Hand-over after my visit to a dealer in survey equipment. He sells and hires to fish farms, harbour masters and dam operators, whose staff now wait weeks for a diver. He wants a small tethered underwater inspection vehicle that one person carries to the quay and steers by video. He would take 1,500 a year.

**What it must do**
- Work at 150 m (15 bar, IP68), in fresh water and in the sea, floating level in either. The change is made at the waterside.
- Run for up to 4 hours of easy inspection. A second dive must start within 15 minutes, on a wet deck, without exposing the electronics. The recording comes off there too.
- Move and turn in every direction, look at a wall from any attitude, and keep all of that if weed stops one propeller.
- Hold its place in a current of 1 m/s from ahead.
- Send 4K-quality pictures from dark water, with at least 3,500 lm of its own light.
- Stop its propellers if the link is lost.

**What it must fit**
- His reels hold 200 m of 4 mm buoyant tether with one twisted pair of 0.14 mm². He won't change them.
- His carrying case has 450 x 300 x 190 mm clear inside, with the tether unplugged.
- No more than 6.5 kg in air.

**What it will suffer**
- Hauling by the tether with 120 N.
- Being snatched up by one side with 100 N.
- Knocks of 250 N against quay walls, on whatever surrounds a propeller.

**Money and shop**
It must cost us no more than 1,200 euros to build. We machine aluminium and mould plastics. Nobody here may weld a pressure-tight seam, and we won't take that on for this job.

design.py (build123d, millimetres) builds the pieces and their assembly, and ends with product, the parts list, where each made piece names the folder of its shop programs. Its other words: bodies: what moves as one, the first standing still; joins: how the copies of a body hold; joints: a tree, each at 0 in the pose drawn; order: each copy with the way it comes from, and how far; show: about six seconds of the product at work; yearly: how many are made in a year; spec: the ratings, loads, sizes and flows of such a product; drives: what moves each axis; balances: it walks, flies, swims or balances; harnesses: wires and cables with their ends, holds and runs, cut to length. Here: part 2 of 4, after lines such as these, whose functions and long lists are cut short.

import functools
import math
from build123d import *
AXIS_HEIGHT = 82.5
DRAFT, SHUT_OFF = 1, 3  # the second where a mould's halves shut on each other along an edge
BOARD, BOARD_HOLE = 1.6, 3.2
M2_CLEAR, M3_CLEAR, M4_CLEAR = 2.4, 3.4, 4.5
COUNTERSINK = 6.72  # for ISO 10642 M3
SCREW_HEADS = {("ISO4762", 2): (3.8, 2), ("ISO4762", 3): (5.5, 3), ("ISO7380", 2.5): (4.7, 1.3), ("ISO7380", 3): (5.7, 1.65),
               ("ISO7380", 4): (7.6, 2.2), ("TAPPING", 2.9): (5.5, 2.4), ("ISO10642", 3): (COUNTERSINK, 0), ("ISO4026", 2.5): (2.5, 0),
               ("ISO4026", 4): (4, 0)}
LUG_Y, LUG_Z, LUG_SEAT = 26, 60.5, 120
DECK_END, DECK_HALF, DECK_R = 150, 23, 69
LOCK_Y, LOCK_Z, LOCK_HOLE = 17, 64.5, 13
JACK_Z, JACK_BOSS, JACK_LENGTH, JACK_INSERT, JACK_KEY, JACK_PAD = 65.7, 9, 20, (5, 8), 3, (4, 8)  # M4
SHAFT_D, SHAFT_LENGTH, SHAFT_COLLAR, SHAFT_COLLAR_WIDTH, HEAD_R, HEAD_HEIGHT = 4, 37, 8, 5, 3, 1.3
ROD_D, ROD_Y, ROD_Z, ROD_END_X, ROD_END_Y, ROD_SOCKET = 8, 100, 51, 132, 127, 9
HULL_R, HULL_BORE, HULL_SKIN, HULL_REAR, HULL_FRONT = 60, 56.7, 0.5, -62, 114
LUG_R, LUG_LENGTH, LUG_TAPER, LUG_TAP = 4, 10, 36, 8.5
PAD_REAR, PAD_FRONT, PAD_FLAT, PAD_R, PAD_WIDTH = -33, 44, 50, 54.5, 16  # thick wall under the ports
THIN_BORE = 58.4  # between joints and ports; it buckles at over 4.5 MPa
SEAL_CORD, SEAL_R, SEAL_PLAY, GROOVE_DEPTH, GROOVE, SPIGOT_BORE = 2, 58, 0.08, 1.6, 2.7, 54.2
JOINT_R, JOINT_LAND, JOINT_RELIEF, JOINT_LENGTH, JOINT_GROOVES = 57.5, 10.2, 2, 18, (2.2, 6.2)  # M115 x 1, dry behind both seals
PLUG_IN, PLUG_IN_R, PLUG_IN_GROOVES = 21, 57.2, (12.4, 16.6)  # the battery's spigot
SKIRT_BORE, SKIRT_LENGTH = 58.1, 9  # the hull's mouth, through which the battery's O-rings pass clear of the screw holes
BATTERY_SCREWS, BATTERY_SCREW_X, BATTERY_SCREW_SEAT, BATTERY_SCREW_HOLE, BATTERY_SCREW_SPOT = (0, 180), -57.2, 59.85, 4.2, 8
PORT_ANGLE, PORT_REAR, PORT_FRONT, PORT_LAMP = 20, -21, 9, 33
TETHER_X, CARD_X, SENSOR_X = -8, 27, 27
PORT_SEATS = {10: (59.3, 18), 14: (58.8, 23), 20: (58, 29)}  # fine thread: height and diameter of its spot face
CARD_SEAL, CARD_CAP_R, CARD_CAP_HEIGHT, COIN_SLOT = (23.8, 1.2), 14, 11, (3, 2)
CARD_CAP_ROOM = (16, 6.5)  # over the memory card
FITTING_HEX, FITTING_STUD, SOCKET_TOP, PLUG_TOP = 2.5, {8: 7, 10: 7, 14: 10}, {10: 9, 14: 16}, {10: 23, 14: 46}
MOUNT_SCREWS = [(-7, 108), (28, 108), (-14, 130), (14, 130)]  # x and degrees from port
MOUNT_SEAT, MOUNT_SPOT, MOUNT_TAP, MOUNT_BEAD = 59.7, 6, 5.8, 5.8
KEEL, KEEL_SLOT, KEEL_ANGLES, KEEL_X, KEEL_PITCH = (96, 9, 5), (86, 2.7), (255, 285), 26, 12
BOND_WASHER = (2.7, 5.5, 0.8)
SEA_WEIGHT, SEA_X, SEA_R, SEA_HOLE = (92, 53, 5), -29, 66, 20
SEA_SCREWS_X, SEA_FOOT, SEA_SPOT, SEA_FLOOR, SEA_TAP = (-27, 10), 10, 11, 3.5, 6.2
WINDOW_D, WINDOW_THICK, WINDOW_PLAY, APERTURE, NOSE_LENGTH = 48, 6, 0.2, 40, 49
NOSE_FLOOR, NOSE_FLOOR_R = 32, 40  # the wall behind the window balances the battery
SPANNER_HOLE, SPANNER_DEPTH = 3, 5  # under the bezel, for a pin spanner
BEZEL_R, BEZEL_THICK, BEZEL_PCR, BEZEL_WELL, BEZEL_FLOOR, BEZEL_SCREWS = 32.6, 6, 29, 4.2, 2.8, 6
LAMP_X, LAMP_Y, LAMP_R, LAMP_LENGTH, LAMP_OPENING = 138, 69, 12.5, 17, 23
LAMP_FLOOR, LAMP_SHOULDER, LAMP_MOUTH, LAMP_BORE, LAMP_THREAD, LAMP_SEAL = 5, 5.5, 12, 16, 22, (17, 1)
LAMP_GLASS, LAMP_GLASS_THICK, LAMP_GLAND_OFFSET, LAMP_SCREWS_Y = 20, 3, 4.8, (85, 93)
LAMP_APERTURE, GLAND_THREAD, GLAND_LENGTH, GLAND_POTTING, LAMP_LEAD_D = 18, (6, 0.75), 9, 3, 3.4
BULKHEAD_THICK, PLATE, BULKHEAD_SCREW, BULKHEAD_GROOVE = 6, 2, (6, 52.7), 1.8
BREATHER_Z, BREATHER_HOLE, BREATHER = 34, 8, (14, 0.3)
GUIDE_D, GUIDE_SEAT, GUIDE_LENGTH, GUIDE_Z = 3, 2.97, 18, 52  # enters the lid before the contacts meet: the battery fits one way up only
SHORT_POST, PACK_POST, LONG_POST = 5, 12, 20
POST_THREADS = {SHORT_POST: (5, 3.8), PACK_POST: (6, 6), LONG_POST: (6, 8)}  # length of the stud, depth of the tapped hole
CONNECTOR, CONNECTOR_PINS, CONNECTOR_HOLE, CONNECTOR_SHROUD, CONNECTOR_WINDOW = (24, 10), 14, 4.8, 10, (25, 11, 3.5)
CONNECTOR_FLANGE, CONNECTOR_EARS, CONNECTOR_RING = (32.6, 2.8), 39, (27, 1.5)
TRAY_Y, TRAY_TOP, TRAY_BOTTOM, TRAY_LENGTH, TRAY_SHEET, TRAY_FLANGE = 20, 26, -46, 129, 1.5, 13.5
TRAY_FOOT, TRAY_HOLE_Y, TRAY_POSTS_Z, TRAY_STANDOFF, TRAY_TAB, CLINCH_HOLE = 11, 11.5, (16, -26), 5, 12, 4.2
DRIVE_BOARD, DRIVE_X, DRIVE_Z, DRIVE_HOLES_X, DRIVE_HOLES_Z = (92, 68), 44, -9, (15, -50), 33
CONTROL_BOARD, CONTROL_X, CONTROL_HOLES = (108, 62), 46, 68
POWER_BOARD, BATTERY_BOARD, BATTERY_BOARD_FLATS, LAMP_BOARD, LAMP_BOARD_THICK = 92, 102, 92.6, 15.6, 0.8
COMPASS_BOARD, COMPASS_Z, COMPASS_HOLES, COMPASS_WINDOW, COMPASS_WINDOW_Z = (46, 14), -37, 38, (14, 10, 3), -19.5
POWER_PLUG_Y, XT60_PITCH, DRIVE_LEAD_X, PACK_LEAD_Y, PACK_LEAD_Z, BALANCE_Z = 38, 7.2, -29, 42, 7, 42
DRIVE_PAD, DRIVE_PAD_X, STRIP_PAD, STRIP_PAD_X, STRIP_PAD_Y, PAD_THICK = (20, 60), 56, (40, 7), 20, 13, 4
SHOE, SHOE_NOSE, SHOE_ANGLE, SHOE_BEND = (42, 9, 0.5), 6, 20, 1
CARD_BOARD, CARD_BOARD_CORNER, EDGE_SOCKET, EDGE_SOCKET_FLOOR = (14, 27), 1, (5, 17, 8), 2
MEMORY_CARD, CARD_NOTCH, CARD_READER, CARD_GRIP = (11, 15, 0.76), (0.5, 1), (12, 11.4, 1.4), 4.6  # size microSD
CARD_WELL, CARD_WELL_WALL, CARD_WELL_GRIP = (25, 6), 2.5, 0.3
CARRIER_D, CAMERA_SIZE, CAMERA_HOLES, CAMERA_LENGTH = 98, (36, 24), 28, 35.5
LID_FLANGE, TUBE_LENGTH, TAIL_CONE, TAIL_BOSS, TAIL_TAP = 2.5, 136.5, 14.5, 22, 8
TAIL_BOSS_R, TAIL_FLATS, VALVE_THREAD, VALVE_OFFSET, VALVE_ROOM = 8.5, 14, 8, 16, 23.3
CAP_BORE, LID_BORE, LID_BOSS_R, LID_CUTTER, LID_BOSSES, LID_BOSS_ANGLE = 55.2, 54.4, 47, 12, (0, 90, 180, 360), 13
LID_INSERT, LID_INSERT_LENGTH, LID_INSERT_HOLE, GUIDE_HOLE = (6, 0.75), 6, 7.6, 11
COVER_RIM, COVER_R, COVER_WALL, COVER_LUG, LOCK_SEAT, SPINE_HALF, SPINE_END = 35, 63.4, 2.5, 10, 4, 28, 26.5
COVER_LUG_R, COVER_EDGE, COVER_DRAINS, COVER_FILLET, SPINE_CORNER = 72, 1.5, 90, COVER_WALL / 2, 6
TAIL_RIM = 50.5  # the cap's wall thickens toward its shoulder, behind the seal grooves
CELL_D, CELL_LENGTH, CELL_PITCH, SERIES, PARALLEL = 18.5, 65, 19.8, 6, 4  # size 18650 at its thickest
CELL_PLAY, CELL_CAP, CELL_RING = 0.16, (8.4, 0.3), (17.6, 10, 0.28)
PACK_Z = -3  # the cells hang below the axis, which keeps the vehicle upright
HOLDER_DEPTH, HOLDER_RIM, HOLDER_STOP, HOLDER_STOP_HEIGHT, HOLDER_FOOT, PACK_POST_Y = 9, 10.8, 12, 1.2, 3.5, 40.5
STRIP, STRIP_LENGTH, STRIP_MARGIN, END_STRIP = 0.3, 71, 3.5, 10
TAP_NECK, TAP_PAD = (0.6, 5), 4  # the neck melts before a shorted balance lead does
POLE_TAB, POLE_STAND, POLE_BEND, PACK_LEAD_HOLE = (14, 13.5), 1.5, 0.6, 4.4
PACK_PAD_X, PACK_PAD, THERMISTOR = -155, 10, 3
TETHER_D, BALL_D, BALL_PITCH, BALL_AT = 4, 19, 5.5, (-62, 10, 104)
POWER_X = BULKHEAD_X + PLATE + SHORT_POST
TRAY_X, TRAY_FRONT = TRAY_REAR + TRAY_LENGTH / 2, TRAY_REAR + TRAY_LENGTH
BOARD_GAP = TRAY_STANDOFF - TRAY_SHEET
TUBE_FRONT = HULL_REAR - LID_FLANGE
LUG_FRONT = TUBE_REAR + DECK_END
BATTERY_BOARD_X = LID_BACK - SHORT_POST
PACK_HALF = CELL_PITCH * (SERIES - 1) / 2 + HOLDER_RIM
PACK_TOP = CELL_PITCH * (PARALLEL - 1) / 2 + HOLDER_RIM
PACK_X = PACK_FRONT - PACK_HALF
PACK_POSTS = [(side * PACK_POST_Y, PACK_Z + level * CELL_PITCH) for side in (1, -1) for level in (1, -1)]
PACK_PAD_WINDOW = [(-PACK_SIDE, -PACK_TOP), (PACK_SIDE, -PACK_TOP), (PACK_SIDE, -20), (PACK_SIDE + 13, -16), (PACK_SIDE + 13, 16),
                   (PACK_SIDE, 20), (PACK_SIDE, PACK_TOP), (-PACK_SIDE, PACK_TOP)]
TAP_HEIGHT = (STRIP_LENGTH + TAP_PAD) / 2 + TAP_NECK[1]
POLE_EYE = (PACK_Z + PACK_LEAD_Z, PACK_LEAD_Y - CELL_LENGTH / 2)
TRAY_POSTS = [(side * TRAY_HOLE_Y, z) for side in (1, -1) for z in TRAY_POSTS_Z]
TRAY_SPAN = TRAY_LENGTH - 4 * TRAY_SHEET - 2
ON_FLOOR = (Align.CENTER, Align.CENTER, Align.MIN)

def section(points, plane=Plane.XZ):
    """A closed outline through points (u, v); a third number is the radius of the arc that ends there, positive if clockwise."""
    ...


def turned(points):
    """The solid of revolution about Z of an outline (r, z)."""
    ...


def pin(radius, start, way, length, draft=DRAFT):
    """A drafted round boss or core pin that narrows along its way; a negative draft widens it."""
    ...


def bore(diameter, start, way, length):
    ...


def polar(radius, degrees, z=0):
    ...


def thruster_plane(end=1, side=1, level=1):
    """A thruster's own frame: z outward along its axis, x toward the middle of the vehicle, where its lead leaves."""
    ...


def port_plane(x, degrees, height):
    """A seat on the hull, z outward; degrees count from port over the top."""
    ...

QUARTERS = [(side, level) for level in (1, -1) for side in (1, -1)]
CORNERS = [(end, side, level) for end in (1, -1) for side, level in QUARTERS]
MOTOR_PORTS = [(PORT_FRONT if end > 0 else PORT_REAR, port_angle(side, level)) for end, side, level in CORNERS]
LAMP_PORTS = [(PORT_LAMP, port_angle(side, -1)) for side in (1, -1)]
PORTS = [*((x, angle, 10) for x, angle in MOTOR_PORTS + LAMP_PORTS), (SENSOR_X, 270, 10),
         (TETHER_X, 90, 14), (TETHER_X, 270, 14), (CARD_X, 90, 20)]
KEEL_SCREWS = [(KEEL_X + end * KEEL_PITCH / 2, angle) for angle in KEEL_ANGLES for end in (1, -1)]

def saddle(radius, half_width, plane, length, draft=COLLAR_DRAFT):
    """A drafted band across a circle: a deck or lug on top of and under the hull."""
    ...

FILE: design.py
def make_shaft_collar():
    with BuildPart() as collar:
        Cylinder(SHAFT_COLLAR / 2, SHAFT_COLLAR_WIDTH)
        Hole(SHAFT_D / 2)
        add(bore(2.5, (0, 0, 0), (0, 1, 0), SHAFT_COLLAR), mode=Mode.SUBTRACT)
    return collar.part


# ---------------------------------------------------------------- pressure hull

def grooved(seat, depths):
    """The O-ring grooves of a spigot that points to -Z, into a bore of the radius seat."""
    land, floor = seat - SEAL_PLAY, seat - GROOVE_DEPTH
    return [point for d in depths for point in ((land, -d), (floor, -d), (floor, -d - GROOVE), (land, -d - GROOVE))]


def spigot_end(length):
    return [(PLUG_IN_R - SEAL_PLAY, 0.7 - length), (PLUG_IN_R - 0.45, -length)]


# The screwed joint of nose cap, battery lid and tail cap: z = 0 at the shoulder, the tube toward -Z.
# The thread leads and is smaller than the seal's bore, so no O-ring passes a female thread.
# It is left bare and runs in conductive anti-seize, which bonds each housing to the next and so to the anodes
THREAD_START, THREAD_NECK = JOINT_LAND + JOINT_RELIEF, JOINT_R - 0.8
JOINT_SPIGOT = [(SEAL_R - SEAL_PLAY, 0), *grooved(SEAL_R, JOINT_GROOVES), (SEAL_R - SEAL_PLAY, -JOINT_LAND), (THREAD_NECK, -JOINT_LAND),
                (THREAD_NECK, -THREAD_START), (JOINT_R, -THREAD_START), (JOINT_R, 0.8 - JOINT_LENGTH), (THREAD_NECK, -JOINT_LENGTH)]
JOINT_MOUTH = [(SEAL_R + 0.6, 0), (SEAL_R, -1.7), (SEAL_R, -JOINT_LAND - 0.8), (JOINT_R, -JOINT_LAND - 1.3)]
JOINT_RUN_OUT = [(JOINT_R, -JOINT_LENGTH - 1), (THIN_BORE, -JOINT_LENGTH - 3.5)]
# The battery's joint: two screws through the hull's skirt, on the sea side of the seals, hold it home in shear.
# Their heads bear on bare seats and their inserts sit in bare threads, which bonds the battery to the hull
PLUG_IN_SPIGOT = [(SKIRT_BORE - SEAL_PLAY, 0), (SKIRT_BORE - SEAL_PLAY, 0.2 - SKIRT_LENGTH), (PLUG_IN_R - SEAL_PLAY, -2.3 - SKIRT_LENGTH),
                  *grooved(PLUG_IN_R, PLUG_IN_GROOVES), *spigot_end(PLUG_IN)]
PLUG_IN_MOUTH = [(SKIRT_BORE + 0.3, 0), (SKIRT_BORE, -0.8), (SKIRT_BORE, -SKIRT_LENGTH), (PLUG_IN_R, -2.5 - SKIRT_LENGTH)]
WINDOW_SEAT = NOSE_LENGTH - WINDOW_THICK - WINDOW_PLAY
NOSE_OUTSIDE = [(BEZEL_R + 0.4, NOSE_LENGTH), (HULL_BORE, 4, 110), (HULL_R, 2.5), (HULL_R, 0)]
NOSE_INSIDE = [(SPIGOT_BORE, -JOINT_LENGTH), (SPIGOT_BORE, 2), (NOSE_FLOOR_R, NOSE_FLOOR, -107), (APERTURE / 2, NOSE_FLOOR)]
WINDOW_POCKET = [(WINDOW_D / 2 + 1.9, NOSE_LENGTH), (WINDOW_D / 2 + 1.6, NOSE_LENGTH - 0.5), (WINDOW_D / 2 + 1.6, NOSE_LENGTH - GROOVE),
                 (WINDOW_D / 2 + 0.1, NOSE_LENGTH - GROOVE), (WINDOW_D / 2 + 0.1, WINDOW_SEAT), (APERTURE / 2, WINDOW_SEAT)]
BEZEL_OUTSIDE = [(BEZEL_R - 0.5, BEZEL_THICK), (BEZEL_R, BEZEL_THICK - 0.5), (BEZEL_R, 0)]
BEZEL_INSIDE = [(26, BEZEL_THICK), (APERTURE / 2 + 1, 2), (APERTURE / 2 + 1, 1)]
BEZEL_RECESS = [(APERTURE / 2 + 2.8, 0), (APERTURE / 2 + 2.8, 1)]  # for the O-ring that cushions the glass
BULKHEAD_OUTSIDE = [(PLUG_IN_R - SEAL_PLAY, 0), *grooved(PLUG_IN_R, [BULKHEAD_GROOVE]), *spigot_end(BULKHEAD_THICK)]
BULKHEAD_INSIDE = [(PAD_FLAT - 1, -BULKHEAD_THICK), (PAD_FLAT - 1, -PLATE), (0, -PLATE)]
CARD_CAP_HEAD = [(CARD_CAP_R - 1.5, CARD_CAP_HEIGHT), (CARD_CAP_R, CARD_CAP_HEIGHT - 1.5, 1.5), (CARD_CAP_R, 0)]
CARD_CAP_STUD = [(10, 0), (10, -1), (9.2, -1), (9.2, -2.5), (10, -2.5), (10, -7.2), (9.2, -8)]  # a neck that backs the O-ring, and M20 x 1
CARD_CAP_DISH = (20, 2.5)


def hull_section():
    """The extruded tube: four lugs outside, flats and thickenings for the ports inside."""
    with BuildSketch() as room:
        Circle(HULL_BORE)
        with BuildSketch(mode=Mode.SUBTRACT):
            for level in (1, -1):
                Rectangle(3 * HULL_R, PAD_WIDTH, rotation=level * PORT_ANGLE)
            Circle(PAD_R, mode=Mode.SUBTRACT)
        Rectangle(3 * HULL_R, 2 * PAD_FLAT, mode=Mode.INTERSECT)
        with Locations(*(polar(HULL_BORE, angle) for _, angle in MOUNT_SCREWS[::2])):
            Circle(MOUNT_BEAD, mode=Mode.SUBTRACT)
        fillet(room.vertices().filter_by(lambda corner: abs(corner.Y) > 1), 0.8)
    with BuildSketch() as tube:
        Circle(HULL_R + HULL_SKIN)
        for side, level in QUARTERS:
            lug = Vector(side * LUG_Y, level * LUG_Z)
            SlotCenterPoint(lug * 0.9, lug, 2 * LUG_R)
        add(room.sketch, mode=Mode.SUBTRACT)
    return tube.sketch


def hull_outside():
    """The turned outside (r, x): the lugs are left at the front only, and run out in a taper."""
    lug = HULL_FRONT - LUG_LENGTH
    return [(HULL_R - 0.4, HULL_REAR), (HULL_R, HULL_REAR + 0.4), (HULL_R, lug - LUG_TAPER), (HULL_R + 10.5, lug)]


def make_main_hull():
    front = [*((r, HULL_FRONT + z) for r, z in JOINT_MOUTH + JOINT_RUN_OUT), (THIN_BORE, PAD_FRONT)]
    rear = [*((r, HULL_REAR - z) for r, z in PLUG_IN_MOUTH), (PLUG_IN_R, PAD_REAR)]
    outline = [*hull_outside(), (HULL_R + 10.5, HULL_FRONT), *front, (0, PAD_FRONT), (0, PAD_REAR), *reversed(rear)]
    with BuildPart() as hull:
        extrude(Plane.YZ.offset(HULL_REAR) * hull_section(), HULL_FRONT - HULL_REAR)
        revolve(section(outline, Plane.YX), Axis.X, mode=Mode.INTERSECT)
        for x, angle, thread in PORTS:
            height, spot = PORT_SEATS[thread]
            with Locations(port_plane(x, angle, height)):
                Cylinder(spot / 2, 5, align=ON_FLOOR, mode=Mode.SUBTRACT)
                Hole(thread / 2, 14)
        with Locations(port_plane(CARD_X, 90, PORT_SEATS[20][0])):
            Hole(CARD_SEAL[0] / 2, CARD_SEAL[1])
        with Locations(*(port_plane(x, angle, MOUNT_SEAT) for x, angle in MOUNT_SCREWS + KEEL_SCREWS)):
            Cylinder(MOUNT_SPOT / 2, 2, align=ON_FLOOR, mode=Mode.SUBTRACT)
            Hole(1.25, MOUNT_TAP)  # M2.5
        with Locations(*(port_plane(x, 270, MOUNT_SEAT) for x in SEA_SCREWS_X)):
            Cylinder(SEA_SPOT / 2, 2, align=ON_FLOOR, mode=Mode.SUBTRACT)
            Hole(1.5, SEA_TAP)  # M3
        with Locations(*(port_plane(BATTERY_SCREW_X, angle, BATTERY_SCREW_SEAT) for angle in BATTERY_SCREWS)):
            Cylinder(BATTERY_SCREW_SPOT / 2, 2, align=ON_FLOOR, mode=Mode.SUBTRACT)
            Hole(BATTERY_SCREW_HOLE / 2, 4)
        with Locations(Plane.YZ.offset(HULL_FRONT)), GridLocations(2 * LUG_Y, 2 * LUG_Z, 2, 2):
            Hole(1.5, LUG_TAP)  # M3
        add([bore(3, (PAD_REAR, side * BULKHEAD_SCREW[0], level * BULKHEAD_SCREW[1]), (1, 0, 0), LUG_TAP) for side, level in QUARTERS],
            mode=Mode.SUBTRACT)
    return hull.part


def make_nose_cap():
    with BuildPart() as cap:
        revolve(section([*NOSE_OUTSIDE, *JOINT_SPIGOT, *NOSE_INSIDE, *reversed(WINDOW_POCKET)]))
        with Locations((0, 0, NOSE_LENGTH)), PolarLocations(BEZEL_PCR, BEZEL_SCREWS):
            Hole(1, 5)  # M2
        with Locations((0, 0, NOSE_LENGTH)), PolarLocations(BEZEL_PCR, 2, 90):
            Hole(SPANNER_HOLE / 2, SPANNER_DEPTH)
    return cap.part


def make_keel_weight():
    """Zinc ballast, and the hull's anode. It slides 35 mm each way to level the vehicle, and always ends ahead of the battery's mouth."""
    with BuildPart() as weight:
        with BuildSketch():
            SlotOverall(*KEEL[:2])
        extrude(amount=KEEL[2], taper=1.5)
        with BuildSketch():
            SlotOverall(*KEEL_SLOT)
        extrude(amount=KEEL[2], taper=-2.5, mode=Mode.SUBTRACT)
    return weight.part


def sea_wells():
    return [pin(3.1, (x, 0, MOUNT_SEAT + SEA_FLOOR), (0, 0, 1), 10, -2.5) for x in SEA_SCREWS_X]


def make_sea_weight():
    """It weighs in sea water the 130 g of lift that the vehicle gains there, under the centre of buoyancy.
    It bridges the keel weights and the battery's mouth, and comes off with its two screws for fresh water."""
    length, width, thick = SEA_WEIGHT
    with BuildPart() as weight:
        with BuildSketch(Plane.XY.offset(HULL_R)), Locations((SEA_X, 0)):
            RectangleRounded(length, width, 8)
        extrude(amount=3 * thick, taper=2)
        add(bore(2 * (SEA_R + thick), (-length, 0, 0), (1, 0, 0), 2 * length).rotate(Axis.X, 180), mode=Mode.INTERSECT)
        fillet(weight.faces().sort_by(Axis.Z)[-1].edges(), 1.5)
        add(bore(2 * SEA_R, (-length, 0, 0), (1, 0, 0), 2 * length).rotate(Axis.X, 180), mode=Mode.SUBTRACT)
        add([pin(SEA_FOOT / 2, (x, 0, MOUNT_SEAT), (0, 0, 1), SEA_R + 1 - MOUNT_SEAT, -2.5) for x in SEA_SCREWS_X])
        fillet(weight.edges(Select.NEW).filter_by(lambda edge: edge.center().Z > SEA_R - 1), 0.8)
        add(pin(SEA_HOLE / 2, (TETHER_X, 0, HULL_R), (0, 0, 1), 3 * thick, -2.5), mode=Mode.SUBTRACT)
        add([pin(1.6, (x, 0, MOUNT_SEAT + SEA_FLOOR), (0, 0, -1), SEA_FLOOR, -2.5) for x in SEA_SCREWS_X], mode=Mode.SUBTRACT)
        add(sea_wells(), mode=Mode.SUBTRACT)
    return weight.part


def make_window_bezel():
    with BuildPart() as bezel:
        revolve(section([*BEZEL_OUTSIDE, *BEZEL_RECESS, *reversed(BEZEL_INSIDE)]))
        with Locations((0, 0, BEZEL_THICK)), PolarLocations(BEZEL_PCR, BEZEL_SCREWS):
            CounterBoreHole(M2_CLEAR / 2, BEZEL_WELL / 2, BEZEL_THICK - BEZEL_FLOOR)
    return bezel.part


def make_glass(diameter, thickness):
    with BuildPart() as glass:
        Cylinder(diameter / 2, thickness, align=ON_FLOOR)
        chamfer(glass.edges().filter_by(GeomType.CIRCLE), 0.3)
    return glass.part


CONNECTOR_SCREWS = [(side * CONNECTOR_EARS / 2, 0) for side in (1, -1)]


def bulkhead_holes():
    """Countersunk holes (y, z) for sealing screws: four into the hull, four into the posts of the tray, two into the connector."""
    return [*((side * BULKHEAD_SCREW[0], level * BULKHEAD_SCREW[1]) for side, level in QUARTERS), *TRAY_POSTS, *CONNECTOR_SCREWS]


def make_bulkhead():
    """It keeps the electronics dry while the battery is out. Its breather passes the air that the battery pushes ahead of it, but no water."""
    with BuildPart() as bulkhead:
        revolve(section([(0, 0), *BULKHEAD_OUTSIDE, *BULKHEAD_INSIDE]))
        with BuildSketch():
            RectangleRounded(*CONNECTOR_WINDOW)
        extrude(amount=-PLATE, mode=Mode.SUBTRACT)
        with Locations(*bulkhead_holes()):
            CounterSinkHole(M3_CLEAR / 2, COUNTERSINK / 2, counter_sink_angle=90)
        with Locations((0, GUIDE_Z)):
            Hole(GUIDE_SEAT / 2)
        with Locations((0, BREATHER_Z)):
            Hole(BREATHER_HOLE / 2)
    return bulkhead.part


def make_breather():
    with BuildPart() as patch:
        Cylinder(BREATHER[0] / 2, BREATHER[1], align=ON_FLOOR)
    return patch.part


def make_card_cap():
    with BuildPart() as cap:
        revolve(section([(0, CARD_CAP_HEIGHT), *CARD_CAP_HEAD, *CARD_CAP_STUD, (0, CARD_CAP_STUD[-1][1])]))
        with Locations((0, 0, CARD_CAP_HEIGHT)):
            Hole(CARD_CAP_DISH[0] / 2, CARD_CAP_DISH[1])
            Box(COIN_SLOT[0], 3 * CARD_CAP_R, 2 * COIN_SLOT[1], mode=Mode.SUBTRACT)
        add(bore(CARD_CAP_ROOM[0], (0, 0, CARD_CAP_ROOM[1]), (0, 0, -1), 2 * CARD_CAP_HEIGHT), mode=Mode.SUBTRACT)
    return cap.part


def port_fitting(thread):
    """What sockets, sensor and valve share: a fine thread, and a hexagon with a recess for its O-ring."""
    with BuildPart() as fitting:
        with BuildSketch():
            RegularPolygon(thread / 2 + 2.5, 6, major_radius=False)
        extrude(amount=FITTING_HEX)
        Cylinder(thread / 2 + 1.9, 1.2, align=ON_FLOOR, mode=Mode.SUBTRACT)
        add(bore(thread, (0, 0, -FITTING_STUD[thread]), (0, 0, 1), FITTING_STUD[thread] + 2))
    return fitting.part


def make_socket(thread):
    with BuildPart() as socket:
        add(port_fitting(thread))
        Cylinder(thread / 2, SOCKET_TOP[thread], align=ON_FLOOR)
        with Locations((0, 0, SOCKET_TOP[thread])):
            Hole(thread / 2 - 1.5, 5)
    return socket.part


def make_plug(thread, length, tip):
    """A plug, or a blanking cap, with its fluted coupling nut."""
    top, nut = SOCKET_TOP[thread], thread / 2 + 1.8
    boot = [(nut - 0.8, top + 3), (nut - 1, length - 6)] if length > top + 9 else []
    with BuildPart() as plug:
        revolve(section([(0, top - 4.5), (thread / 2 - 1.55, top - 4.5), (thread / 2 - 1.55, top), (thread / 2, top), (thread / 2, top - 5),
                         (nut, top - 5), (nut, top + 2.5), *boot, (tip, length), (0, length)]))
        with Locations((0, 0, top - 1)), PolarLocations(nut + 0.4, 10):
            Cylinder(0.9, 9, mode=Mode.SUBTRACT)
    return plug.part


def make_tether_plug():
    """Its body is fluted too, and four screws hold the cable's gland on top."""
    top, body = PLUG_TOP[14] - 4, 8.3
    with BuildPart() as plug:
        add(make_plug(14, SOCKET_TOP[14] + 3.5, 7.5))
        revolve(section([(0, SOCKET_TOP[14] + 3), (7, SOCKET_TOP[14] + 3), (7, SOCKET_TOP[14] + 5), (body, SOCKET_TOP[14] + 6), (body, top - 0.6),
                         (body - 0.6, top), (3.6, top), (3, PLUG_TOP[14]), (0, PLUG_TOP[14])]))
        with Locations((0, 0, top - 11)), PolarLocations(body + 0.8, 10):
            Cylinder(1.5, 14, mode=Mode.SUBTRACT)
        with Locations((0, 0, top)), PolarLocations(5.8, 4, 45):
            Cylinder(1.4, 1, align=ON_FLOOR)
        with BuildSketch(Plane.XY.offset(top + 1)), PolarLocations(5.8, 4, 45):
            RegularPolygon(0.7, 6)
        extrude(amount=-0.8, mode=Mode.SUBTRACT)
    return plug.part


def make_depth_sensor():
    with BuildPart() as sensor:
        add(port_fitting(10))
        Cylinder(5.5, 6, align=ON_FLOOR)
        with Locations((0, 0, 6)):
            Hole(1.6, 2)
    return sensor.part


def make_relief_valve():
    """The sea presses its poppet shut; gas from a failing cell lifts it."""
    with BuildPart() as valve:
        add(port_fitting(VALVE_THREAD))
        add(bore(10, (0, 0, FITTING_HEX), (0, 0, 1), 3.5))
        chamfer(valve.faces().sort_by(Axis.Z)[-1].edges(), 0.6)
        add(bore(5, (0, 0, 0), (0, 0, -1), FITTING_STUD[VALVE_THREAD]), mode=Mode.SUBTRACT)
    return valve.part


def make_tether_ball():
    """Both legs of the tether's eye are bonded in it, side by side, so the eye can't run."""
    with BuildPart() as ball:
        Sphere(BALL_D / 2)
        Box(BALL_D, BALL_D, BALL_D - 4, mode=Mode.INTERSECT)
        with GridLocations(BALL_PITCH, 0, 2, 1):
            Hole(TETHER_D / 2 - 0.05)
    return ball.part


# ---------------------------------------------------------------- lamps

LAMP_STEP = LAMP_MOUTH - 0.8 * LAMP_SEAL[1]
LAMP_LAND = [(LAMP_SEAL[0] / 2, LAMP_MOUTH), (LAMP_SEAL[0] / 2, LAMP_STEP)]  # seats the glass and backs the O-ring
LAMP_OUTSIDE = [(LAMP_THREAD / 2 - 0.6, LAMP_STEP), (LAMP_THREAD / 2, LAMP_STEP - 0.6), (LAMP_THREAD / 2, LAMP_SHOULDER + 2),
                (LAMP_THREAD / 2 - 0.8, LAMP_SHOULDER + 2), (LAMP_THREAD / 2 - 0.8, LAMP_SHOULDER), (LAMP_R, LAMP_SHOULDER),
                (LAMP_R, 0.5), (LAMP_R - 0.5, 0)]  # M22 x 1
LAMP_LIP, LAMP_SKIRT = LAMP_MOUTH + LAMP_GLASS_THICK, LAMP_SHOULDER + 0.5
LAMP_POCKET = [(LAMP_GLASS / 2 + 0.1, LAMP_LIP - LAMP_GLASS_THICK / 2), (LAMP_GLASS / 2 + 0.1, LAMP_LIP), (LAMP_APERTURE / 2, LAMP_LIP)]
LAMP_BEZEL_OUTSIDE = [(LAMP_R, LAMP_SKIRT), (LAMP_R, LAMP_LENGTH - 0.5), (LAMP_R - 0.5, LAMP_LENGTH)]


def make_lamp_body():
    with BuildPart() as body:
        revolve(section([*LAMP_LAND, *LAMP_OUTSIDE, (0, 0), (0, LAMP_FLOOR), (LAMP_BORE / 2, LAMP_FLOOR), (LAMP_BORE / 2, LAMP_MOUTH)]))
        add(bore(GLAND_THREAD[0], (LAMP_GLAND_OFFSET, 0, 0), (0, 0, 1), LAMP_FLOOR), mode=Mode.SUBTRACT)
    return body.part


def make_lamp_bezel():
    return turned([*LAMP_BEZEL_OUTSIDE, (LAMP_APERTURE / 2, LAMP_LENGTH), *reversed(LAMP_POCKET), (LAMP_THREAD / 2, LAMP_POCKET[0][1]),
                   (LAMP_THREAD / 2, LAMP_SKIRT)])


def make_reflector():
    rim, foot, top = LAMP_BORE / 2 - 0.05, LAMP_FLOOR + LAMP_BOARD_THICK, LAMP_MOUTH - 0.4
    return turned([(rim, foot), (rim, top), (rim - 0.5, top), (4.6, foot + 2.2), (rim - 0.6, foot + 2.2), (rim - 0.6, foot)])


def make_lamp_gland():
    with BuildPart() as gland:
        revolve(section([(0, 3.5), (3, 3.5), (3, -3), (3.6, -3), (2.6, -GLAND_LENGTH), (0, -GLAND_LENGTH)]))
        with BuildSketch():
            RegularPolygon(4, 6, major_radius=False)
        extrude(amount=-3)
        add(bore(4.4, (0, 0, -GLAND_POTTING), (0, 0, 1), GLAND_LENGTH), mode=Mode.SUBTRACT)
    return gland.part


def make_lamp_clamp():
    """A fork: it slips sideways over the finished lamp's lead, then forward over the gland."""
    screws = [(y - LAMP_Y, 0) for y in LAMP_SCREWS_Y]
    with BuildPart() as clamp:
        with BuildSketch() as blank:
            with Locations((LAMP_GLAND_OFFSET - 1, 0)):
                Circle(9)
            SlotCenterPoint(screws[0], screws[1], 8)
            fillet(blank.vertices().filter_by_position(Axis.X, LAMP_GLAND_OFFSET, screws[0][0]), 2)
            with Locations((LAMP_GLAND_OFFSET, 0)):
                Circle(5, mode=Mode.SUBTRACT)
                Rectangle(LAMP_R, LAMP_LEAD_D + 1.2, align=(Align.MAX, Align.CENTER), mode=Mode.SUBTRACT)
            fillet(blank.vertices().filter_by_position(Axis.X, -LAMP_R, 1), 1)
            with Locations(*screws):
                Circle(1.6, mode=Mode.SUBTRACT)
        extrude(amount=TRAY_SHEET)
    return clamp.part


# ---------------------------------------------------------------- tray, camera and boards

def flange_section(corner, way, length):
    """A flange bent off the tray's wall (y, along): the wall's outer face is y = 0, the flange's is at corner."""
    t = TRAY_SHEET
    start = corner - way * 2 * t
    return [(0, start - way * t), (0, start), (-2 * t, corner, -way * 2 * t), (-length, corner), (-length, corner - way * t),
            (-2 * t, corner - way * t), (-t, start, way * t), (-t, start - way * t)]


def tray_face():
    """The flat middle of a tray wall (x, z), with windows and the holes for the drive board's standoffs."""
    with BuildSketch() as face:
        with Locations((0, (TRAY_TOP + TRAY_BOTTOM) / 2)):
            Rectangle(TRAY_SPAN, TRAY_TOP - TRAY_BOTTOM - 4 * TRAY_SHEET)
        with Locations((0, DRIVE_Z)):
            for x in DRIVE_HOLES_X:  # for either side
                with GridLocations(2 * abs(x), DRIVE_HOLES_Z, 2, 2):
                    Circle(CLINCH_HOLE / 2, mode=Mode.SUBTRACT)
            with GridLocations(DRIVE_HOLES_X[0] - DRIVE_HOLES_X[1], 0, 2, 1):
                RectangleRounded(23, 46, 5, mode=Mode.SUBTRACT)
    return face.sketch


def make_tray_wall():
    inward = TRAY_HOLE_Y - TRAY_Y
    with BuildPart() as wall:
        extrude(Plane.XZ * tray_face(), TRAY_SHEET)
        for corner, way, length in ((TRAY_TOP, 1, TRAY_FLANGE), (TRAY_BOTTOM, -1, TRAY_FOOT)):
            extrude(section(flange_section(corner, way, length), Plane.YZ), TRAY_SPAN / 2, both=True)
        for z in TRAY_POSTS_Z:
            for way in (1, -1):
                extrude(section(flange_section(way * TRAY_LENGTH / 2, way, TRAY_FLANGE), Plane.YX.offset(-z)), TRAY_TAB / 2, both=True)
            add(bore(CLINCH_HOLE, (-TRAY_LENGTH, inward, z), (1, 0, 0), 2 * TRAY_LENGTH), mode=Mode.SUBTRACT)
        with Locations((0, inward, TRAY_TOP)), GridLocations(CONTROL_HOLES, 0, 2, 1):
            Hole(CLINCH_HOLE / 2, 2)
    return wall.part


def make_camera_carrier():
    with BuildPart() as carrier:
        with BuildSketch() as blank:
            Circle(CARRIER_D / 2)
            with Locations((0, CARRIER_D / 2)):
                Rectangle(42, 48, mode=Mode.SUBTRACT)  # the camera's cable passes here
            fillet(blank.vertices().filter_by_position(Axis.Y, 20, CARRIER_D), 3)
            with Locations(*TRAY_POSTS):
                Circle(M3_CLEAR / 2, mode=Mode.SUBTRACT)
            with GridLocations(CAMERA_HOLES, 0, 2, 1):
                Circle(M2_CLEAR / 2, mode=Mode.SUBTRACT)
            with Locations((0, COMPASS_Z)), GridLocations(COMPASS_HOLES, 0, 2, 1):
                Circle(CLINCH_HOLE / 2, mode=Mode.SUBTRACT)
            with Locations((0, COMPASS_WINDOW_Z)):
                RectangleRounded(*COMPASS_WINDOW, mode=Mode.SUBTRACT)
            with GridLocations(66, 0, 2, 1):
                SlotOverall(40, 16, rotation=90, mode=Mode.SUBTRACT)
        extrude(amount=TRAY_SHEET)
    return carrier.part


def make_camera():
    with BuildPart() as camera:
        with BuildSketch():
            RectangleRounded(*CAMERA_SIZE, 3)
        extrude(amount=11)
        revolve(section([(0, 11), (9.5, 11), (9.5, 17), (7, 17), (7, 26), (11, 28), (11, CAMERA_LENGTH - 1), (9, CAMERA_LENGTH - 1),
                         (8, CAMERA_LENGTH - 2), (0, CAMERA_LENGTH, -17)]))
        with GridLocations(CAMERA_HOLES, 0, 2, 1):
            Hole(1, 5)  # M2
    return camera.part


def make_pad(size):
    """A thermal pad, drawn as cut; it is squeezed by an eighth."""
    with BuildPart() as pad:
        with BuildSketch():
            RectangleRounded(*size, 2)
        extrude(amount=PAD_THICK)
    return pad.part


def make_drive_pad():
    return make_pad(DRIVE_PAD)


def make_strip_pad():
    return make_pad(STRIP_PAD)

def make_heat_shoe():
    """A greased skid under each of the tray's lower pads: its nose rides up onto the hull's flat, and the pad is squeezed but never rubbed."""
    (length, width, t), inner, outer = SHOE, SHOE_BEND, SHOE_BEND + SHOE[2]
    roots = [Vector(length / 2, outer) + polar(radius, SHOE_ANGLE - 90) for radius in (outer, inner)]
    tips = [root + polar(SHOE_NOSE, SHOE_ANGLE) for root in roots]
    side = [(-length / 2, 0), (length / 2, 0), (roots[0].X, roots[0].Y, -outer), *((at.X, at.Y) for at in (*tips, roots[1])),
            (length / 2, t, inner), (-length / 2, t)]
    with BuildPart() as shoe:
        extrude(section(side), width / 2, both=True)
    return shoe.part


def bare_board(size, holes, pairs=(), flats=None, thickness=BOARD, corner=3):
    """A round or oblong circuit board with its holes for M3, and pairs of large plated holes (x, pitch in x and y, diameter)."""
    with BuildPart() as board:
        with BuildSketch():
            if isinstance(size, tuple):
                RectangleRounded(*size, corner)
            else:
                Circle(size / 2)
            if flats:
                Rectangle(flats, flats, mode=Mode.INTERSECT)
            for hole in holes:
                with Locations(hole):
                    Circle(BOARD_HOLE / 2, mode=Mode.SUBTRACT)
            for x, across, up, diameter in pairs:
                with Locations((x + across / 2, up / 2), (x - across / 2, -up / 2)):
                    Circle(diameter / 2, mode=Mode.SUBTRACT)
        extrude(amount=thickness)
    return board.part


DRIVE_BOARD_HOLES = [(TRAY_X - DRIVE_X + x, level * DRIVE_HOLES_Z / 2) for x in DRIVE_HOLES_X for level in (1, -1)]
CONTROL_BOARD_HOLES = [(TRAY_X - CONTROL_X + u * CONTROL_HOLES / 2, v * TRAY_HOLE_Y) for u, v in QUARTERS]
COMPASS_BOARD_HOLES = [(side * COMPASS_HOLES / 2, 0) for side in (1, -1)]


def make_drive_board():
    return bare_board(DRIVE_BOARD, DRIVE_BOARD_HOLES, [(DRIVE_LEAD_X, 0, XT60_PITCH, 2.9)])


def make_control_board():
    return bare_board(CONTROL_BOARD, CONTROL_BOARD_HOLES)


def make_compass_board():
    return bare_board(COMPASS_BOARD, COMPASS_BOARD_HOLES)


def make_power_board():
    return bare_board(POWER_BOARD, TRAY_POSTS, [(0, CONNECTOR_PINS, 0, CONNECTOR_HOLE)])


def make_battery_board():
    return bare_board(BATTERY_BOARD, PACK_POSTS, [(0, CONNECTOR_PINS, 0, CONNECTOR_HOLE), (-PACK_LEAD_Y, 0, 2 * PACK_LEAD_Z, PACK_LEAD_HOLE)],
                      flats=BATTERY_BOARD_FLATS)


def make_lamp_board():
    return bare_board(LAMP_BOARD, [], thickness=LAMP_BOARD_THICK)


def make_card_board():
    """It goes down through the card port into the control board, and holds the memory card above the port's seat."""
    return bare_board(CARD_BOARD, [], corner=CARD_BOARD_CORNER)


def make_edge_socket():
    with BuildPart() as socket:
        Box(*EDGE_SOCKET, align=ON_FLOOR)
        with Locations((0, 0, EDGE_SOCKET_FLOOR)):
            Box(BOARD, CARD_BOARD[0] + 0.1, EDGE_SOCKET[2], align=ON_FLOOR, mode=Mode.SUBTRACT)
        chamfer(socket.faces().sort_by(Axis.Z)[-1].inner_wires()[0].edges(), 0.8)
    return socket.part


def make_memory_card():
    with BuildPart() as card:
        with BuildSketch(Plane.XY.offset(0.4)), Locations((0, CARD_READER[1] / 2 + CARD_GRIP)):
            RectangleRounded(*MEMORY_CARD[:2], 0.8, align=(Align.CENTER, Align.MAX))
            with Locations((MEMORY_CARD[0] / 2, -MEMORY_CARD[1] / 2)):
                Ellipse(*CARD_NOTCH, mode=Mode.SUBTRACT)  # the reader's detent catches in it
        extrude(amount=MEMORY_CARD[2])
    return card.part


def make_card_reader():
    with BuildPart() as reader:
        Box(*CARD_READER, align=ON_FLOOR)
        add(make_memory_card(), mode=Mode.SUBTRACT)
    return reader.part


def make_card_well():
    """A cup, bonded under the card port. Its floor grips the card board, and keeps drops and a slipped card off the electronics."""
    r, depth, wall = CARD_WELL[0] / 2, CARD_WELL[1], CARD_WELL_WALL
    with BuildPart() as well:
        revolve(section([(0, -depth), (r - 0.5, -depth), (r, 0), (r - wall, 0), (r - wall - 0.3, wall - depth), (0, wall - depth)]))
        fillet(well.edges().filter_by(GeomType.CIRCLE).filter_by_position(Axis.Z, -depth, -1), 1)
        Box(BOARD - CARD_WELL_GRIP, CARD_BOARD[0] - CARD_WELL_GRIP, 3 * depth, mode=Mode.SUBTRACT)
    return well.part


def connector_flange():
    """What both halves of the battery connector seal by: a flange with an O-ring groove, and two ears with blind threads."""
    ring, cord = CONNECTOR_RING
    with BuildPart() as flange:
        with BuildSketch(Plane.XY.offset(SHORT_POST)):
            Circle(CONNECTOR_FLANGE[0] / 2)
        extrude(amount=-CONNECTOR_FLANGE[1])
        with BuildSketch():
            SlotCenterToCenter(CONNECTOR_EARS, 8)
        extrude(amount=SHORT_POST)
        with BuildSketch(Plane.XY.offset(SHORT_POST)):
            Circle(ring / 2 + 1.4 * cord)
            Circle(ring / 2, mode=Mode.SUBTRACT)
        extrude(amount=-0.8 * cord, mode=Mode.SUBTRACT)
        with Locations((0, 0, SHORT_POST)), Locations(*CONNECTOR_SCREWS):
            Hole(1.5, POST_THREADS[SHORT_POST][1])  # M3
    return flange.part


def make_battery_plug():
    """The shrouded half of the battery connector, on the power board."""
    with BuildPart() as plug:
        add(connector_flange())
        with BuildSketch():
            RectangleRounded(*CONNECTOR, 3)
        extrude(amount=CONNECTOR_SHROUD)
        with BuildSketch(Plane.XY.offset(2)):
            RectangleRounded(CONNECTOR[0] - 2, CONNECTOR[1] - 2, 2)
        extrude(amount=CONNECTOR_SHROUD, mode=Mode.SUBTRACT)
        with GridLocations(CONNECTOR_PINS, 0, 2, 1):
            Cylinder(2.25, CONNECTOR_SHROUD - 1, align=ON_FLOOR)
    return plug.part


def make_battery_socket():
    span = POWER_X - BATTERY_BOARD_X
    with BuildPart() as socket:
        add(connector_flange())
        with BuildSketch():
            RectangleRounded(*CONNECTOR, 3)
        extrude(amount=span - CONNECTOR_SHROUD - 0.5)
        with BuildSketch():
            RectangleRounded(CONNECTOR[0] - 2.2, CONNECTOR[1] - 2.2, 2)
        extrude(amount=span - 2.5)
        chamfer(socket.faces().sort_by(Axis.Z)[-1].edges(), 0.6)
        with Locations((0, 0, span)), GridLocations(CONNECTOR_PINS, 0, 2, 1):
            Hole(2.25, CONNECTOR_SHROUD)
    return socket.part


# ---------------------------------------------------------------- battery

LID_FACE = LID_FLANGE + PLUG_IN
LID_PLUG = [(r, LID_FLANGE - z) for r, z in reversed([(HULL_R, 0), *PLUG_IN_SPIGOT])]
LID_INSIDE = [(CAP_BORE, -JOINT_LENGTH), (CAP_BORE, LID_FLANGE), (LID_BOSS_R, LID_FLANGE), (LID_BOSS_R, LID_FACE - PLATE), (0, LID_FACE - PLATE)]
LID_POCKETS = [(start + LID_BOSS_ANGLE, end - LID_BOSS_ANGLE) for start, end in zip(LID_BOSSES, LID_BOSSES[1:])]
LID_INSERTS = [(polar(SKIRT_BORE - SEAL_PLAY, angle, BATTERY_SCREW_X - TUBE_FRONT), polar(-1, angle)) for angle in BATTERY_SCREWS]
TAIL_OUTSIDE = [(TAIL_BOSS_R - 0.5, TAIL_BOSS), (TAIL_BOSS_R, TAIL_BOSS - 0.5), (TAIL_BOSS_R, TAIL_CONE), (22, TAIL_CONE),
                (HULL_R, LID_FLANGE), (HULL_R, 0)]
TAIL_INSIDE = [(CAP_BORE, -JOINT_LENGTH), (CAP_BORE, -JOINT_LAND - 0.8), (TAIL_RIM, 0), (TAIL_RIM - 3.5, 3.2, -6), (21, TAIL_CONE - 3.5, -150),
               (0, TAIL_CONE - 3.5)]


def make_battery_tube():
    mouth = [(HULL_R, -0.3), (HULL_R - 0.3, 0), *JOINT_MOUTH, *JOINT_RUN_OUT]
    return turned([*mouth, *((r, -TUBE_LENGTH - z) for r, z in reversed(mouth))])


def make_battery_lid():
    """It shuts the pack watertight. Three bosses take the blind holes; a pin spanner turns it by the two in its rim."""
    with BuildPart() as lid:
        revolve(section([(0, LID_FACE), *LID_PLUG, (HULL_R, 0), *JOINT_SPIGOT, *LID_INSIDE]))
        with BuildSketch(Plane.XY.offset(LID_FACE - PLATE)):
            for start, end in LID_POCKETS:
                SlotArc(Edge.make_circle(LID_BORE - LID_CUTTER / 2, start_angle=start, end_angle=end), LID_CUTTER)
        extrude(amount=-PLUG_IN, dir=(0, 0, 1), mode=Mode.SUBTRACT)
        add([bore(LID_INSERT[0], at, way, LID_INSERT_HOLE) for at, way in LID_INSERTS], mode=Mode.SUBTRACT)
        with BuildSketch(Plane.XY.offset(LID_FACE)):
            RectangleRounded(*CONNECTOR_WINDOW)
        extrude(amount=-PLATE, mode=Mode.SUBTRACT)
        with Locations((0, 0, LID_FACE)), Locations(*PACK_POSTS, *CONNECTOR_SCREWS):
            CounterSinkHole(M3_CLEAR / 2, COUNTERSINK / 2, counter_sink_angle=90)
        with Locations((0, GUIDE_Z, LID_FACE)):
            Hole(M3_CLEAR / 2, GUIDE_HOLE)
    return lid.part


def make_tail_cap():
    with BuildPart() as cap:
        revolve(section([(0, TAIL_BOSS), *TAIL_OUTSIDE, *JOINT_SPIGOT, *TAIL_INSIDE]))
        with Locations((0, 0, TAIL_BOSS)):
            Hole(2, TAIL_TAP)  # M4
        with Locations((VALVE_OFFSET, 0, TAIL_CONE)):
            Hole(VALVE_THREAD / 2, TAIL_CONE)  # M8 x 1
        with Locations((0, 0, TAIL_CONE)), GridLocations(TAIL_FLATS + 4, 0, 2, 1):
            Box(4, 2 * TAIL_BOSS_R, TAIL_BOSS, align=ON_FLOOR, mode=Mode.SUBTRACT)  # spanner flats
    return cap.part


def tail_room(gap):
    """The battery's end with a gap round it, drafted toward the cover's rim."""
    shoulder, end = (HULL_R + gap, LID_FLANGE + 0.8 * gap), TAIL_CONE + 1.1 * gap
    with BuildPart() as room:
        with BuildSketch(Plane.XZ) as half:
            Polygon((0, -COVER_RIM), (HULL_R + gap + 0.55, -COVER_RIM), shoulder, (22, end), (0, end), align=None)
            fillet(half.vertices().sort_by_distance(shoulder)[0], 1.1 * gap)
        revolve()
    return room.part


def lock_pockets():
    """Open pockets in the cover's lugs for the heads of the screws that tie the rear frame to the battery."""
    with BuildPart() as pockets:
        with BuildSketch(Plane.XY.offset(LUG_FRONT + LOCK_SEAT)), GridLocations(2 * LOCK_Y, 2 * LOCK_Z + 10, 2, 2):
            SlotCenterToCenter(10, 6, rotation=90)
        extrude(amount=COVER_RIM, taper=-0.5)
    return pockets.part


def jack_bores():
    """In each lug a heat-set insert, the room for a jack screw, and behind it a hole that passes the key but not the screw."""
    (d, length), end = JACK_INSERT, COVER_LUG - COVER_RIM - LUG_FRONT
    hole = turned([(0, 0), (d / 2, 0), (d / 2, length), (2.3, length), (2.1, end - COVER_WALL), (JACK_KEY / 2, end - COVER_WALL),
                   (JACK_KEY / 2, end + 0.3), (0, end + 0.3)])
    return [Pos(0, level * JACK_Z, LUG_FRONT) * hole for level in (1, -1)]


def spine(wall=0, play=0):
    """The rounded ridge across the cover, or what lies behind its wall."""
    with BuildPart() as ridge:
        add(saddle(COVER_R - 1 - wall - play, SPINE_HALF - wall - play, Plane.XY, SPINE_END - wall, 2))
        corners = ridge.edges().filter_by_position(Axis.Z, 1, SPINE_END - wall - 1)
        fillet(corners, SPINE_CORNER - wall)
        fillet(ridge.faces().sort_by(Axis.Z)[-1].edges(), COVER_FILLET + COVER_WALL - wall)
    return ridge.part


def lug_noses():
    """What stands of the cover's lugs ahead of its rim, in the collar's notches."""
    return saddle(COVER_LUG_R, DECK_HALF - 0.3, -Plane.XY.offset(-COVER_RIM), -COVER_RIM - LUG_FRONT, SHUT_OFF)


def lug_room():
    """The lugs are cored out round the jack screws' bosses."""
    mouth, floor = LUG_FRONT - 1, COVER_LUG - COVER_RIM - COVER_WALL
    with BuildPart() as room:
        add(saddle(COVER_LUG_R - COVER_WALL - 0.5, LOCK_Y - 5, Plane.XY.offset(mouth), floor - mouth, DRAFT))
        add([pin(JACK_BOSS / 2, (0, level * JACK_Z, mouth), (0, 0, 1), COVER_RIM, -0.5) for level in (1, -1)], mode=Mode.SUBTRACT)
        corners = room.edges().filter_by_position(Axis.Z, mouth + 1, floor - 1)
        fillet(corners.filter_by(lambda edge: abs(edge.center().Y) > JACK_Z + 1), COVER_EDGE)
        fillet(room.faces().sort_by(Axis.Z)[-1].edges(), COVER_FILLET)
    return room.part


def make_tail_cover():
    """Its lugs are set in line with the lid's guide hole before its screw is tightened. The jack screws in them bear on the
    rear frame's pads, and draw the battery 12 mm, out of its seals; the lock screws catch as far out, and draw it home."""
    rim = Plane.XY.offset(-COVER_RIM)
    with BuildPart() as lugs:
        add(saddle(COVER_LUG_R, DECK_HALF - 0.3, rim, COVER_LUG, DRAFT))
        add(lug_noses())
        front, *_, back = lugs.faces().sort_by(Axis.Z)
        fillet(front.edges() + back.edges(), COVER_EDGE)
    roots, noses = lugs.part.split(rim, Keep.BOTH)
    with BuildPart() as cover:
        add(tail_room(0.35 + COVER_WALL))
        for feature in (spine(), roots):
            add(feature)
            fillet(cover.edges(Select.NEW).filter_by_position(Axis.Z, 1 - COVER_RIM, SPINE_END), COVER_FILLET)
        add(noses)
        add(lug_room(), mode=Mode.SUBTRACT)
        add(tail_room(0.35), mode=Mode.SUBTRACT)
        add(pin(COVER_R - COVER_WALL, rim.origin, (0, 0, -1), 20, -DRAFT), mode=Mode.SUBTRACT)
        add(spine(COVER_WALL), mode=Mode.SUBTRACT)
        revolve(section([(0, TAIL_BOSS), (VALVE_OFFSET - 1, TAIL_BOSS), (VALVE_ROOM, SPINE_END - COVER_WALL), (0, SPINE_END - COVER_WALL)]))
        add(pin(TAIL_BOSS_R + 1 - COVER_WALL, (0, 0, TAIL_BOSS + COVER_WALL), (0, 0, 1), 5, -DRAFT), mode=Mode.SUBTRACT)
        fillet(cover.edges(Select.LAST).sort_by(Axis.Z)[0], COVER_FILLET)
        Hole(M4_CLEAR / 2)
        with BuildSketch(Plane.XY.offset(SPINE_END)), GridLocations(0, COVER_DRAINS, 1, 2):
            SlotOverall(26, 4)  # drains
        extrude(amount=-COVER_WALL, mode=Mode.SUBTRACT)
        add([lock_pockets(), *jack_bores()], mode=Mode.SUBTRACT)
        with Locations((0, 0, LUG_FRONT)), GridLocations(2 * LOCK_Y, 2 * LOCK_Z, 2, 2):
            Hole(M3_CLEAR / 2, LOCK_SEAT)
    return cover.part


def valve_room():
    return pin(VALVE_ROOM, (0, 0, TAIL_CONE - 2), (0, 0, 1), SPINE_END, -2)


def make_tail_float():
    """One above and one below the relief valve, which may come to lie anywhere round the cap's boss."""
    with BuildPart() as block:
        add(spine(COVER_WALL, 0.2))
        add(tail_room(0.1), mode=Mode.SUBTRACT)
        add(valve_room(), mode=Mode.SUBTRACT)
        extrude(section([(14, 0), (15, SPINE_END), (-COVER_R, SPINE_END), (-COVER_R, 0)], Plane.YZ), SPINE_HALF, both=True, mode=Mode.SUBTRACT)
    return block.part


def make_cell_holder():
    """A honeycomb under z = 0, where the cells end; stops between the cells, and two slotted feet at the front."""
    slot = PACK_POST_Y - CELL_LENGTH / 2
    with BuildPart() as holder:
        with BuildSketch():
            RectangleRounded(2 * PACK_HALF, 2 * PACK_TOP, HOLDER_RIM)
        extrude(amount=-HOLDER_DEPTH, taper=0.6)
        with Locations((0, 0, -HOLDER_DEPTH)):
            for radius, pitch_x, pitch_y, columns, rows in (
                    ((CELL_D + CELL_PLAY) / 2, CELL_PITCH, CELL_PITCH, SERIES, PARALLEL), (3.2, CELL_PITCH, CELL_PITCH, SERIES - 1, PARALLEL - 1),
                    (1.8, CELL_PITCH, 2 * PACK_TOP - 6.4, SERIES - 1, 2), (1.5, 2 * PACK_HALF - 6.8, CELL_PITCH, 2, PARALLEL - 1)):
                with GridLocations(pitch_x, pitch_y, columns, rows):
                    Cone(radius + 0.09, radius, HOLDER_DEPTH, align=ON_FLOOR, mode=Mode.SUBTRACT)
        with GridLocations(CELL_PITCH, CELL_PITCH, SERIES - 1, PARALLEL - 1):
            Cone(HOLDER_STOP / 2, HOLDER_STOP / 2 - 0.2, HOLDER_STOP_HEIGHT, align=ON_FLOOR)
        Hole(THERMISTOR / 2 + 0.5)  # for the thermistor's lead
        with BuildSketch(), Locations((PACK_HALF - HOLDER_FOOT / 2, 0)), GridLocations(0, 2 * CELL_PITCH, 1, 2):
            Rectangle(HOLDER_FOOT, 12)
        extrude(amount=slot + 4, taper=0.5)
        with BuildSketch(Plane.YZ.offset(PACK_HALF)), Locations((0, slot + 3)), GridLocations(2 * CELL_PITCH, 0, 2, 1):
            SlotCenterToCenter(6, M3_CLEAR, rotation=90)
        extrude(amount=-HOLDER_FOOT, mode=Mode.SUBTRACT)
    return holder.part


def make_link_strip():
    with BuildPart() as strip:
        with BuildSketch():
            RectangleRounded(CELL_PITCH + 2 * STRIP_MARGIN, STRIP_LENGTH, 2)
            with Locations((CELL_PITCH / 2, (STRIP_LENGTH + TAP_NECK[1]) / 2)):
                Rectangle(*TAP_NECK)
            with Locations((CELL_PITCH / 2, TAP_HEIGHT)):
                RectangleRounded(TAP_PAD, TAP_PAD, 1)
            with GridLocations(0, CELL_PITCH, 1, PARALLEL - 1):
                Circle(HOLDER_STOP / 2 + 0.25, mode=Mode.SUBTRACT)
        extrude(amount=STRIP)
    return strip.part


def make_end_strip():
    """The pack's lead is soldered through the eye of its tab, which stands clear of the cells."""
    edge, face, outer = END_STRIP / 2, END_STRIP / 2 + POLE_STAND, POLE_BEND + STRIP
    tab = [(edge, 0), (face - outer, 0), (face, outer, -outer), (face, POLE_TAB[1]), (face - STRIP, POLE_TAB[1]), (face - STRIP, outer),
           (face - outer, STRIP, POLE_BEND), (edge, STRIP)]
    with BuildPart() as strip:
        with BuildSketch():
            RectangleRounded(END_STRIP, STRIP_LENGTH, 2)
        extrude(amount=STRIP)
        extrude(section(tab, Plane.XZ.offset(-POLE_EYE[0])), POLE_TAB[0] / 2, both=True)
        add(bore(PACK_LEAD_HOLE, (edge, *POLE_EYE), (1, 0, 0), 2 * POLE_STAND), mode=Mode.SUBTRACT)
    return strip.part


def make_cell():
    r, cap, shoulder = CELL_D / 2, CELL_CAP[0] / 2, CELL_LENGTH - CELL_CAP[1]
    return turned([(0, 0), (r - 0.4, 0), (r, 0.5), (r, shoulder - 0.5), (r - 0.4, shoulder), (cap, shoulder), (cap, CELL_LENGTH), (0, CELL_LENGTH)])


def make_cell_ring():
    """It keeps the strip off the rim of the can, which is the cell's minus."""
    with BuildPart() as ring:
        Cylinder(CELL_RING[0] / 2, CELL_RING[2], align=ON_FLOOR)
        Hole(CELL_RING[1] / 2)
    return ring.part


def make_thermistor():
    return turned([(0, 0), (THERMISTOR / 2, 0), (THERMISTOR / 2, 5), (0, 5 + THERMISTOR / 2, -THERMISTOR / 2)])


def make_pack_pad():
    with BuildPart() as pad:
        with BuildSketch():
            Circle(THIN_BORE)
            with Locations((0, PACK_Z)):
                Polygon(*PACK_PAD_WINDOW, align=None, mode=Mode.SUBTRACT)
        extrude(amount=PACK_PAD)
    return pad.part


# ---------------------------------------------------------------- standard parts

def make_o_ring(inside, cord):
    with BuildPart() as ring:
        Torus((inside + cord) / 2, cord / 2)
    return ring.part


def make_screw(standard):
    """A screw by its name, such as ISO4762 3x8: the head bears on z = 0."""
    kind, size = standard.split()
    d, length = map(float, size.split("x"))
    r, (head, high), point = d / 2, SCREW_HEADS[kind, d], 0.8 * d if kind == "TAPPING" else 0.12 * d
    shank = [(0, -length), (0.3 if kind == "TAPPING" else r - point, -length), (r, point - length)]
    top = {"ISO4762": [(r, 0), (head / 2, 0), (head / 2, 0.9 * high), (0.45 * head, high), (0, high)],
           "ISO7380": [(r, 0), (head / 2, 0), (head / 2, 0.15 * high), (0.22 * head, high, -0.6 * head), (0, high)],
           "TAPPING": [(r, 0), (head / 2, 0), (head / 2, 0.58 * high), (0.33 * head, high), (0, high)],
           "ISO10642": [(r, r - head / 2), (head / 2, 0), (0, 0)],
           "ISO4026": [(r, 0), (0, 0)]}[kind]
    with BuildPart() as screw:
        revolve(section(shank + top))
        with BuildSketch(Plane.XY.offset(high)):
            if kind == "TAPPING":
                Rectangle(d, 0.7)
                Rectangle(0.7, d)
            else:
                RegularPolygon({"ISO4762": 0.4, "ISO4026": 0.26}.get(kind, 0.33) * d, 6, major_radius=False)
        extrude(amount=-0.4 * d, mode=Mode.SUBTRACT)
    return screw.part


def make_post(length):
    """A hexagon spacer M3 on z = 0, its stud below."""
    stud, depth = POST_THREADS[length]
    with BuildPart() as post:
        with BuildSketch():
            RegularPolygon(2.75, 6, major_radius=False)
        extrude(amount=length)
        add(bore(3, (0, 0, 0), (0, 0, -1), stud))
        with Locations((0, 0, length)):
            Hole(1.5, depth)
    return post.part


def make_dowel(diameter, length):
    with BuildPart() as dowel:
        Cylinder(diameter / 2, length, align=ON_FLOOR)
        chamfer(dowel.edges().filter_by(GeomType.CIRCLE), diameter / 10)
    return dowel.part


def make_bond_washer():
    """Its teeth bite into the hull's bare seat and into the zinc."""
    inside, outside, height = BOND_WASHER
    with BuildPart() as washer:
        with BuildSketch():
            Circle(outside / 2)
            Circle(inside / 2, mode=Mode.SUBTRACT)
            with PolarLocations(outside / 2, 9):
                Rectangle(1.4, 0.4, mode=Mode.SUBTRACT)
        extrude(amount=height)
    return washer.part


def make_standoff():
    return turned([(1.5, 0), (CLINCH_HOLE / 2, 0), (CLINCH_HOLE / 2, TRAY_STANDOFF), (1.5, TRAY_STANDOFF)])


def make_clinch_nut():
    return turned([(1.5, -0.9), (CLINCH_HOLE / 2, -0.9), (CLINCH_HOLE / 2, 0), (3.15, 0), (3.15, 1.5), (1.5, 1.5)])


def make_nut():
    with BuildPart() as nut:
        with BuildSketch():
            RegularPolygon(2.75, 6, major_radius=False)
            Circle(1.5, mode=Mode.SUBTRACT)
        extrude(amount=2.4)
    return nut.part


def make_insert(inside, outside, length):
    return turned([(inside / 2, 0), (outside / 2, 0), (outside / 2, -length), (inside / 2, -length)])


# ---------------------------------------------------------------- places

AFLOAT = Pos(0, 0, AXIS_HEIGHT)
OVER = Rot(180, 0, 0)


def ahead(x):
    """On the hull's axis, z forward and y up."""
    return AFLOAT * Plane.YZ.offset(x).location


def astern(x):
    """On the hull's axis, z aft and y up."""
    return AFLOAT * Plane((x, 0, 0), x_dir=(0, -1, 0), z_dir=(-1, 0, 0)).location


def abeam(x, y, z, side):
    """On the port (1) or starboard (-1) side, z outward and x forward."""
    return AFLOAT * Plane((x, side * y, z), x_dir=(1, 0, 0), z_dir=(0, side, 0)).location


def on_hull(x, degrees, height):
    return AFLOAT * port_plane(x, degrees, height).location


def on_port(x, degrees, thread):
    return on_hull(x, degrees, PORT_SEATS[thread][0])


def column_x(column):
    return PACK_X + ((SERIES - 1) / 2 - column) * CELL_PITCH


THRUSTERS = [AFLOAT * thruster_plane(*corner).location for corner in CORNERS]
HANDS = [math.prod(corner) for corner in CORNERS]
RIGHT, LEFT = ([place for place, its in zip(THRUSTERS, HANDS) if its == hand] for hand in (1, -1))
RODS = [AFLOAT * turn * Pos(0, ROD_Y, ROD_Z) for turn in (Rot(0, 0, 0), Rot(0, 0, 180), Rot(0, 180, 0), OVER)]
LAMPS = [ahead(LAMP_X) * Rot(0, 0, turn) * Pos(LAMP_Y, 0, 0) for turn in (0, 180)]
SMALL_PORTS = [on_port(x, angle, 10) for x, angle in MOTOR_PORTS + LAMP_PORTS]
LARGE_PORTS = [on_port(TETHER_X, angle, 14) for angle in (90, 270)]
SENSOR_PORT, CARD_PORT = on_port(SENSOR_X, 270, 10), on_port(CARD_X, 90, 20)
DRIVE_BOARDS = [abeam(DRIVE_X, TRAY_Y + BOARD_GAP, DRIVE_Z, side) for side in (1, -1)]
CONTROL_PLACE = AFLOAT * Pos(CONTROL_X, 0, TRAY_TOP + BOARD_GAP)
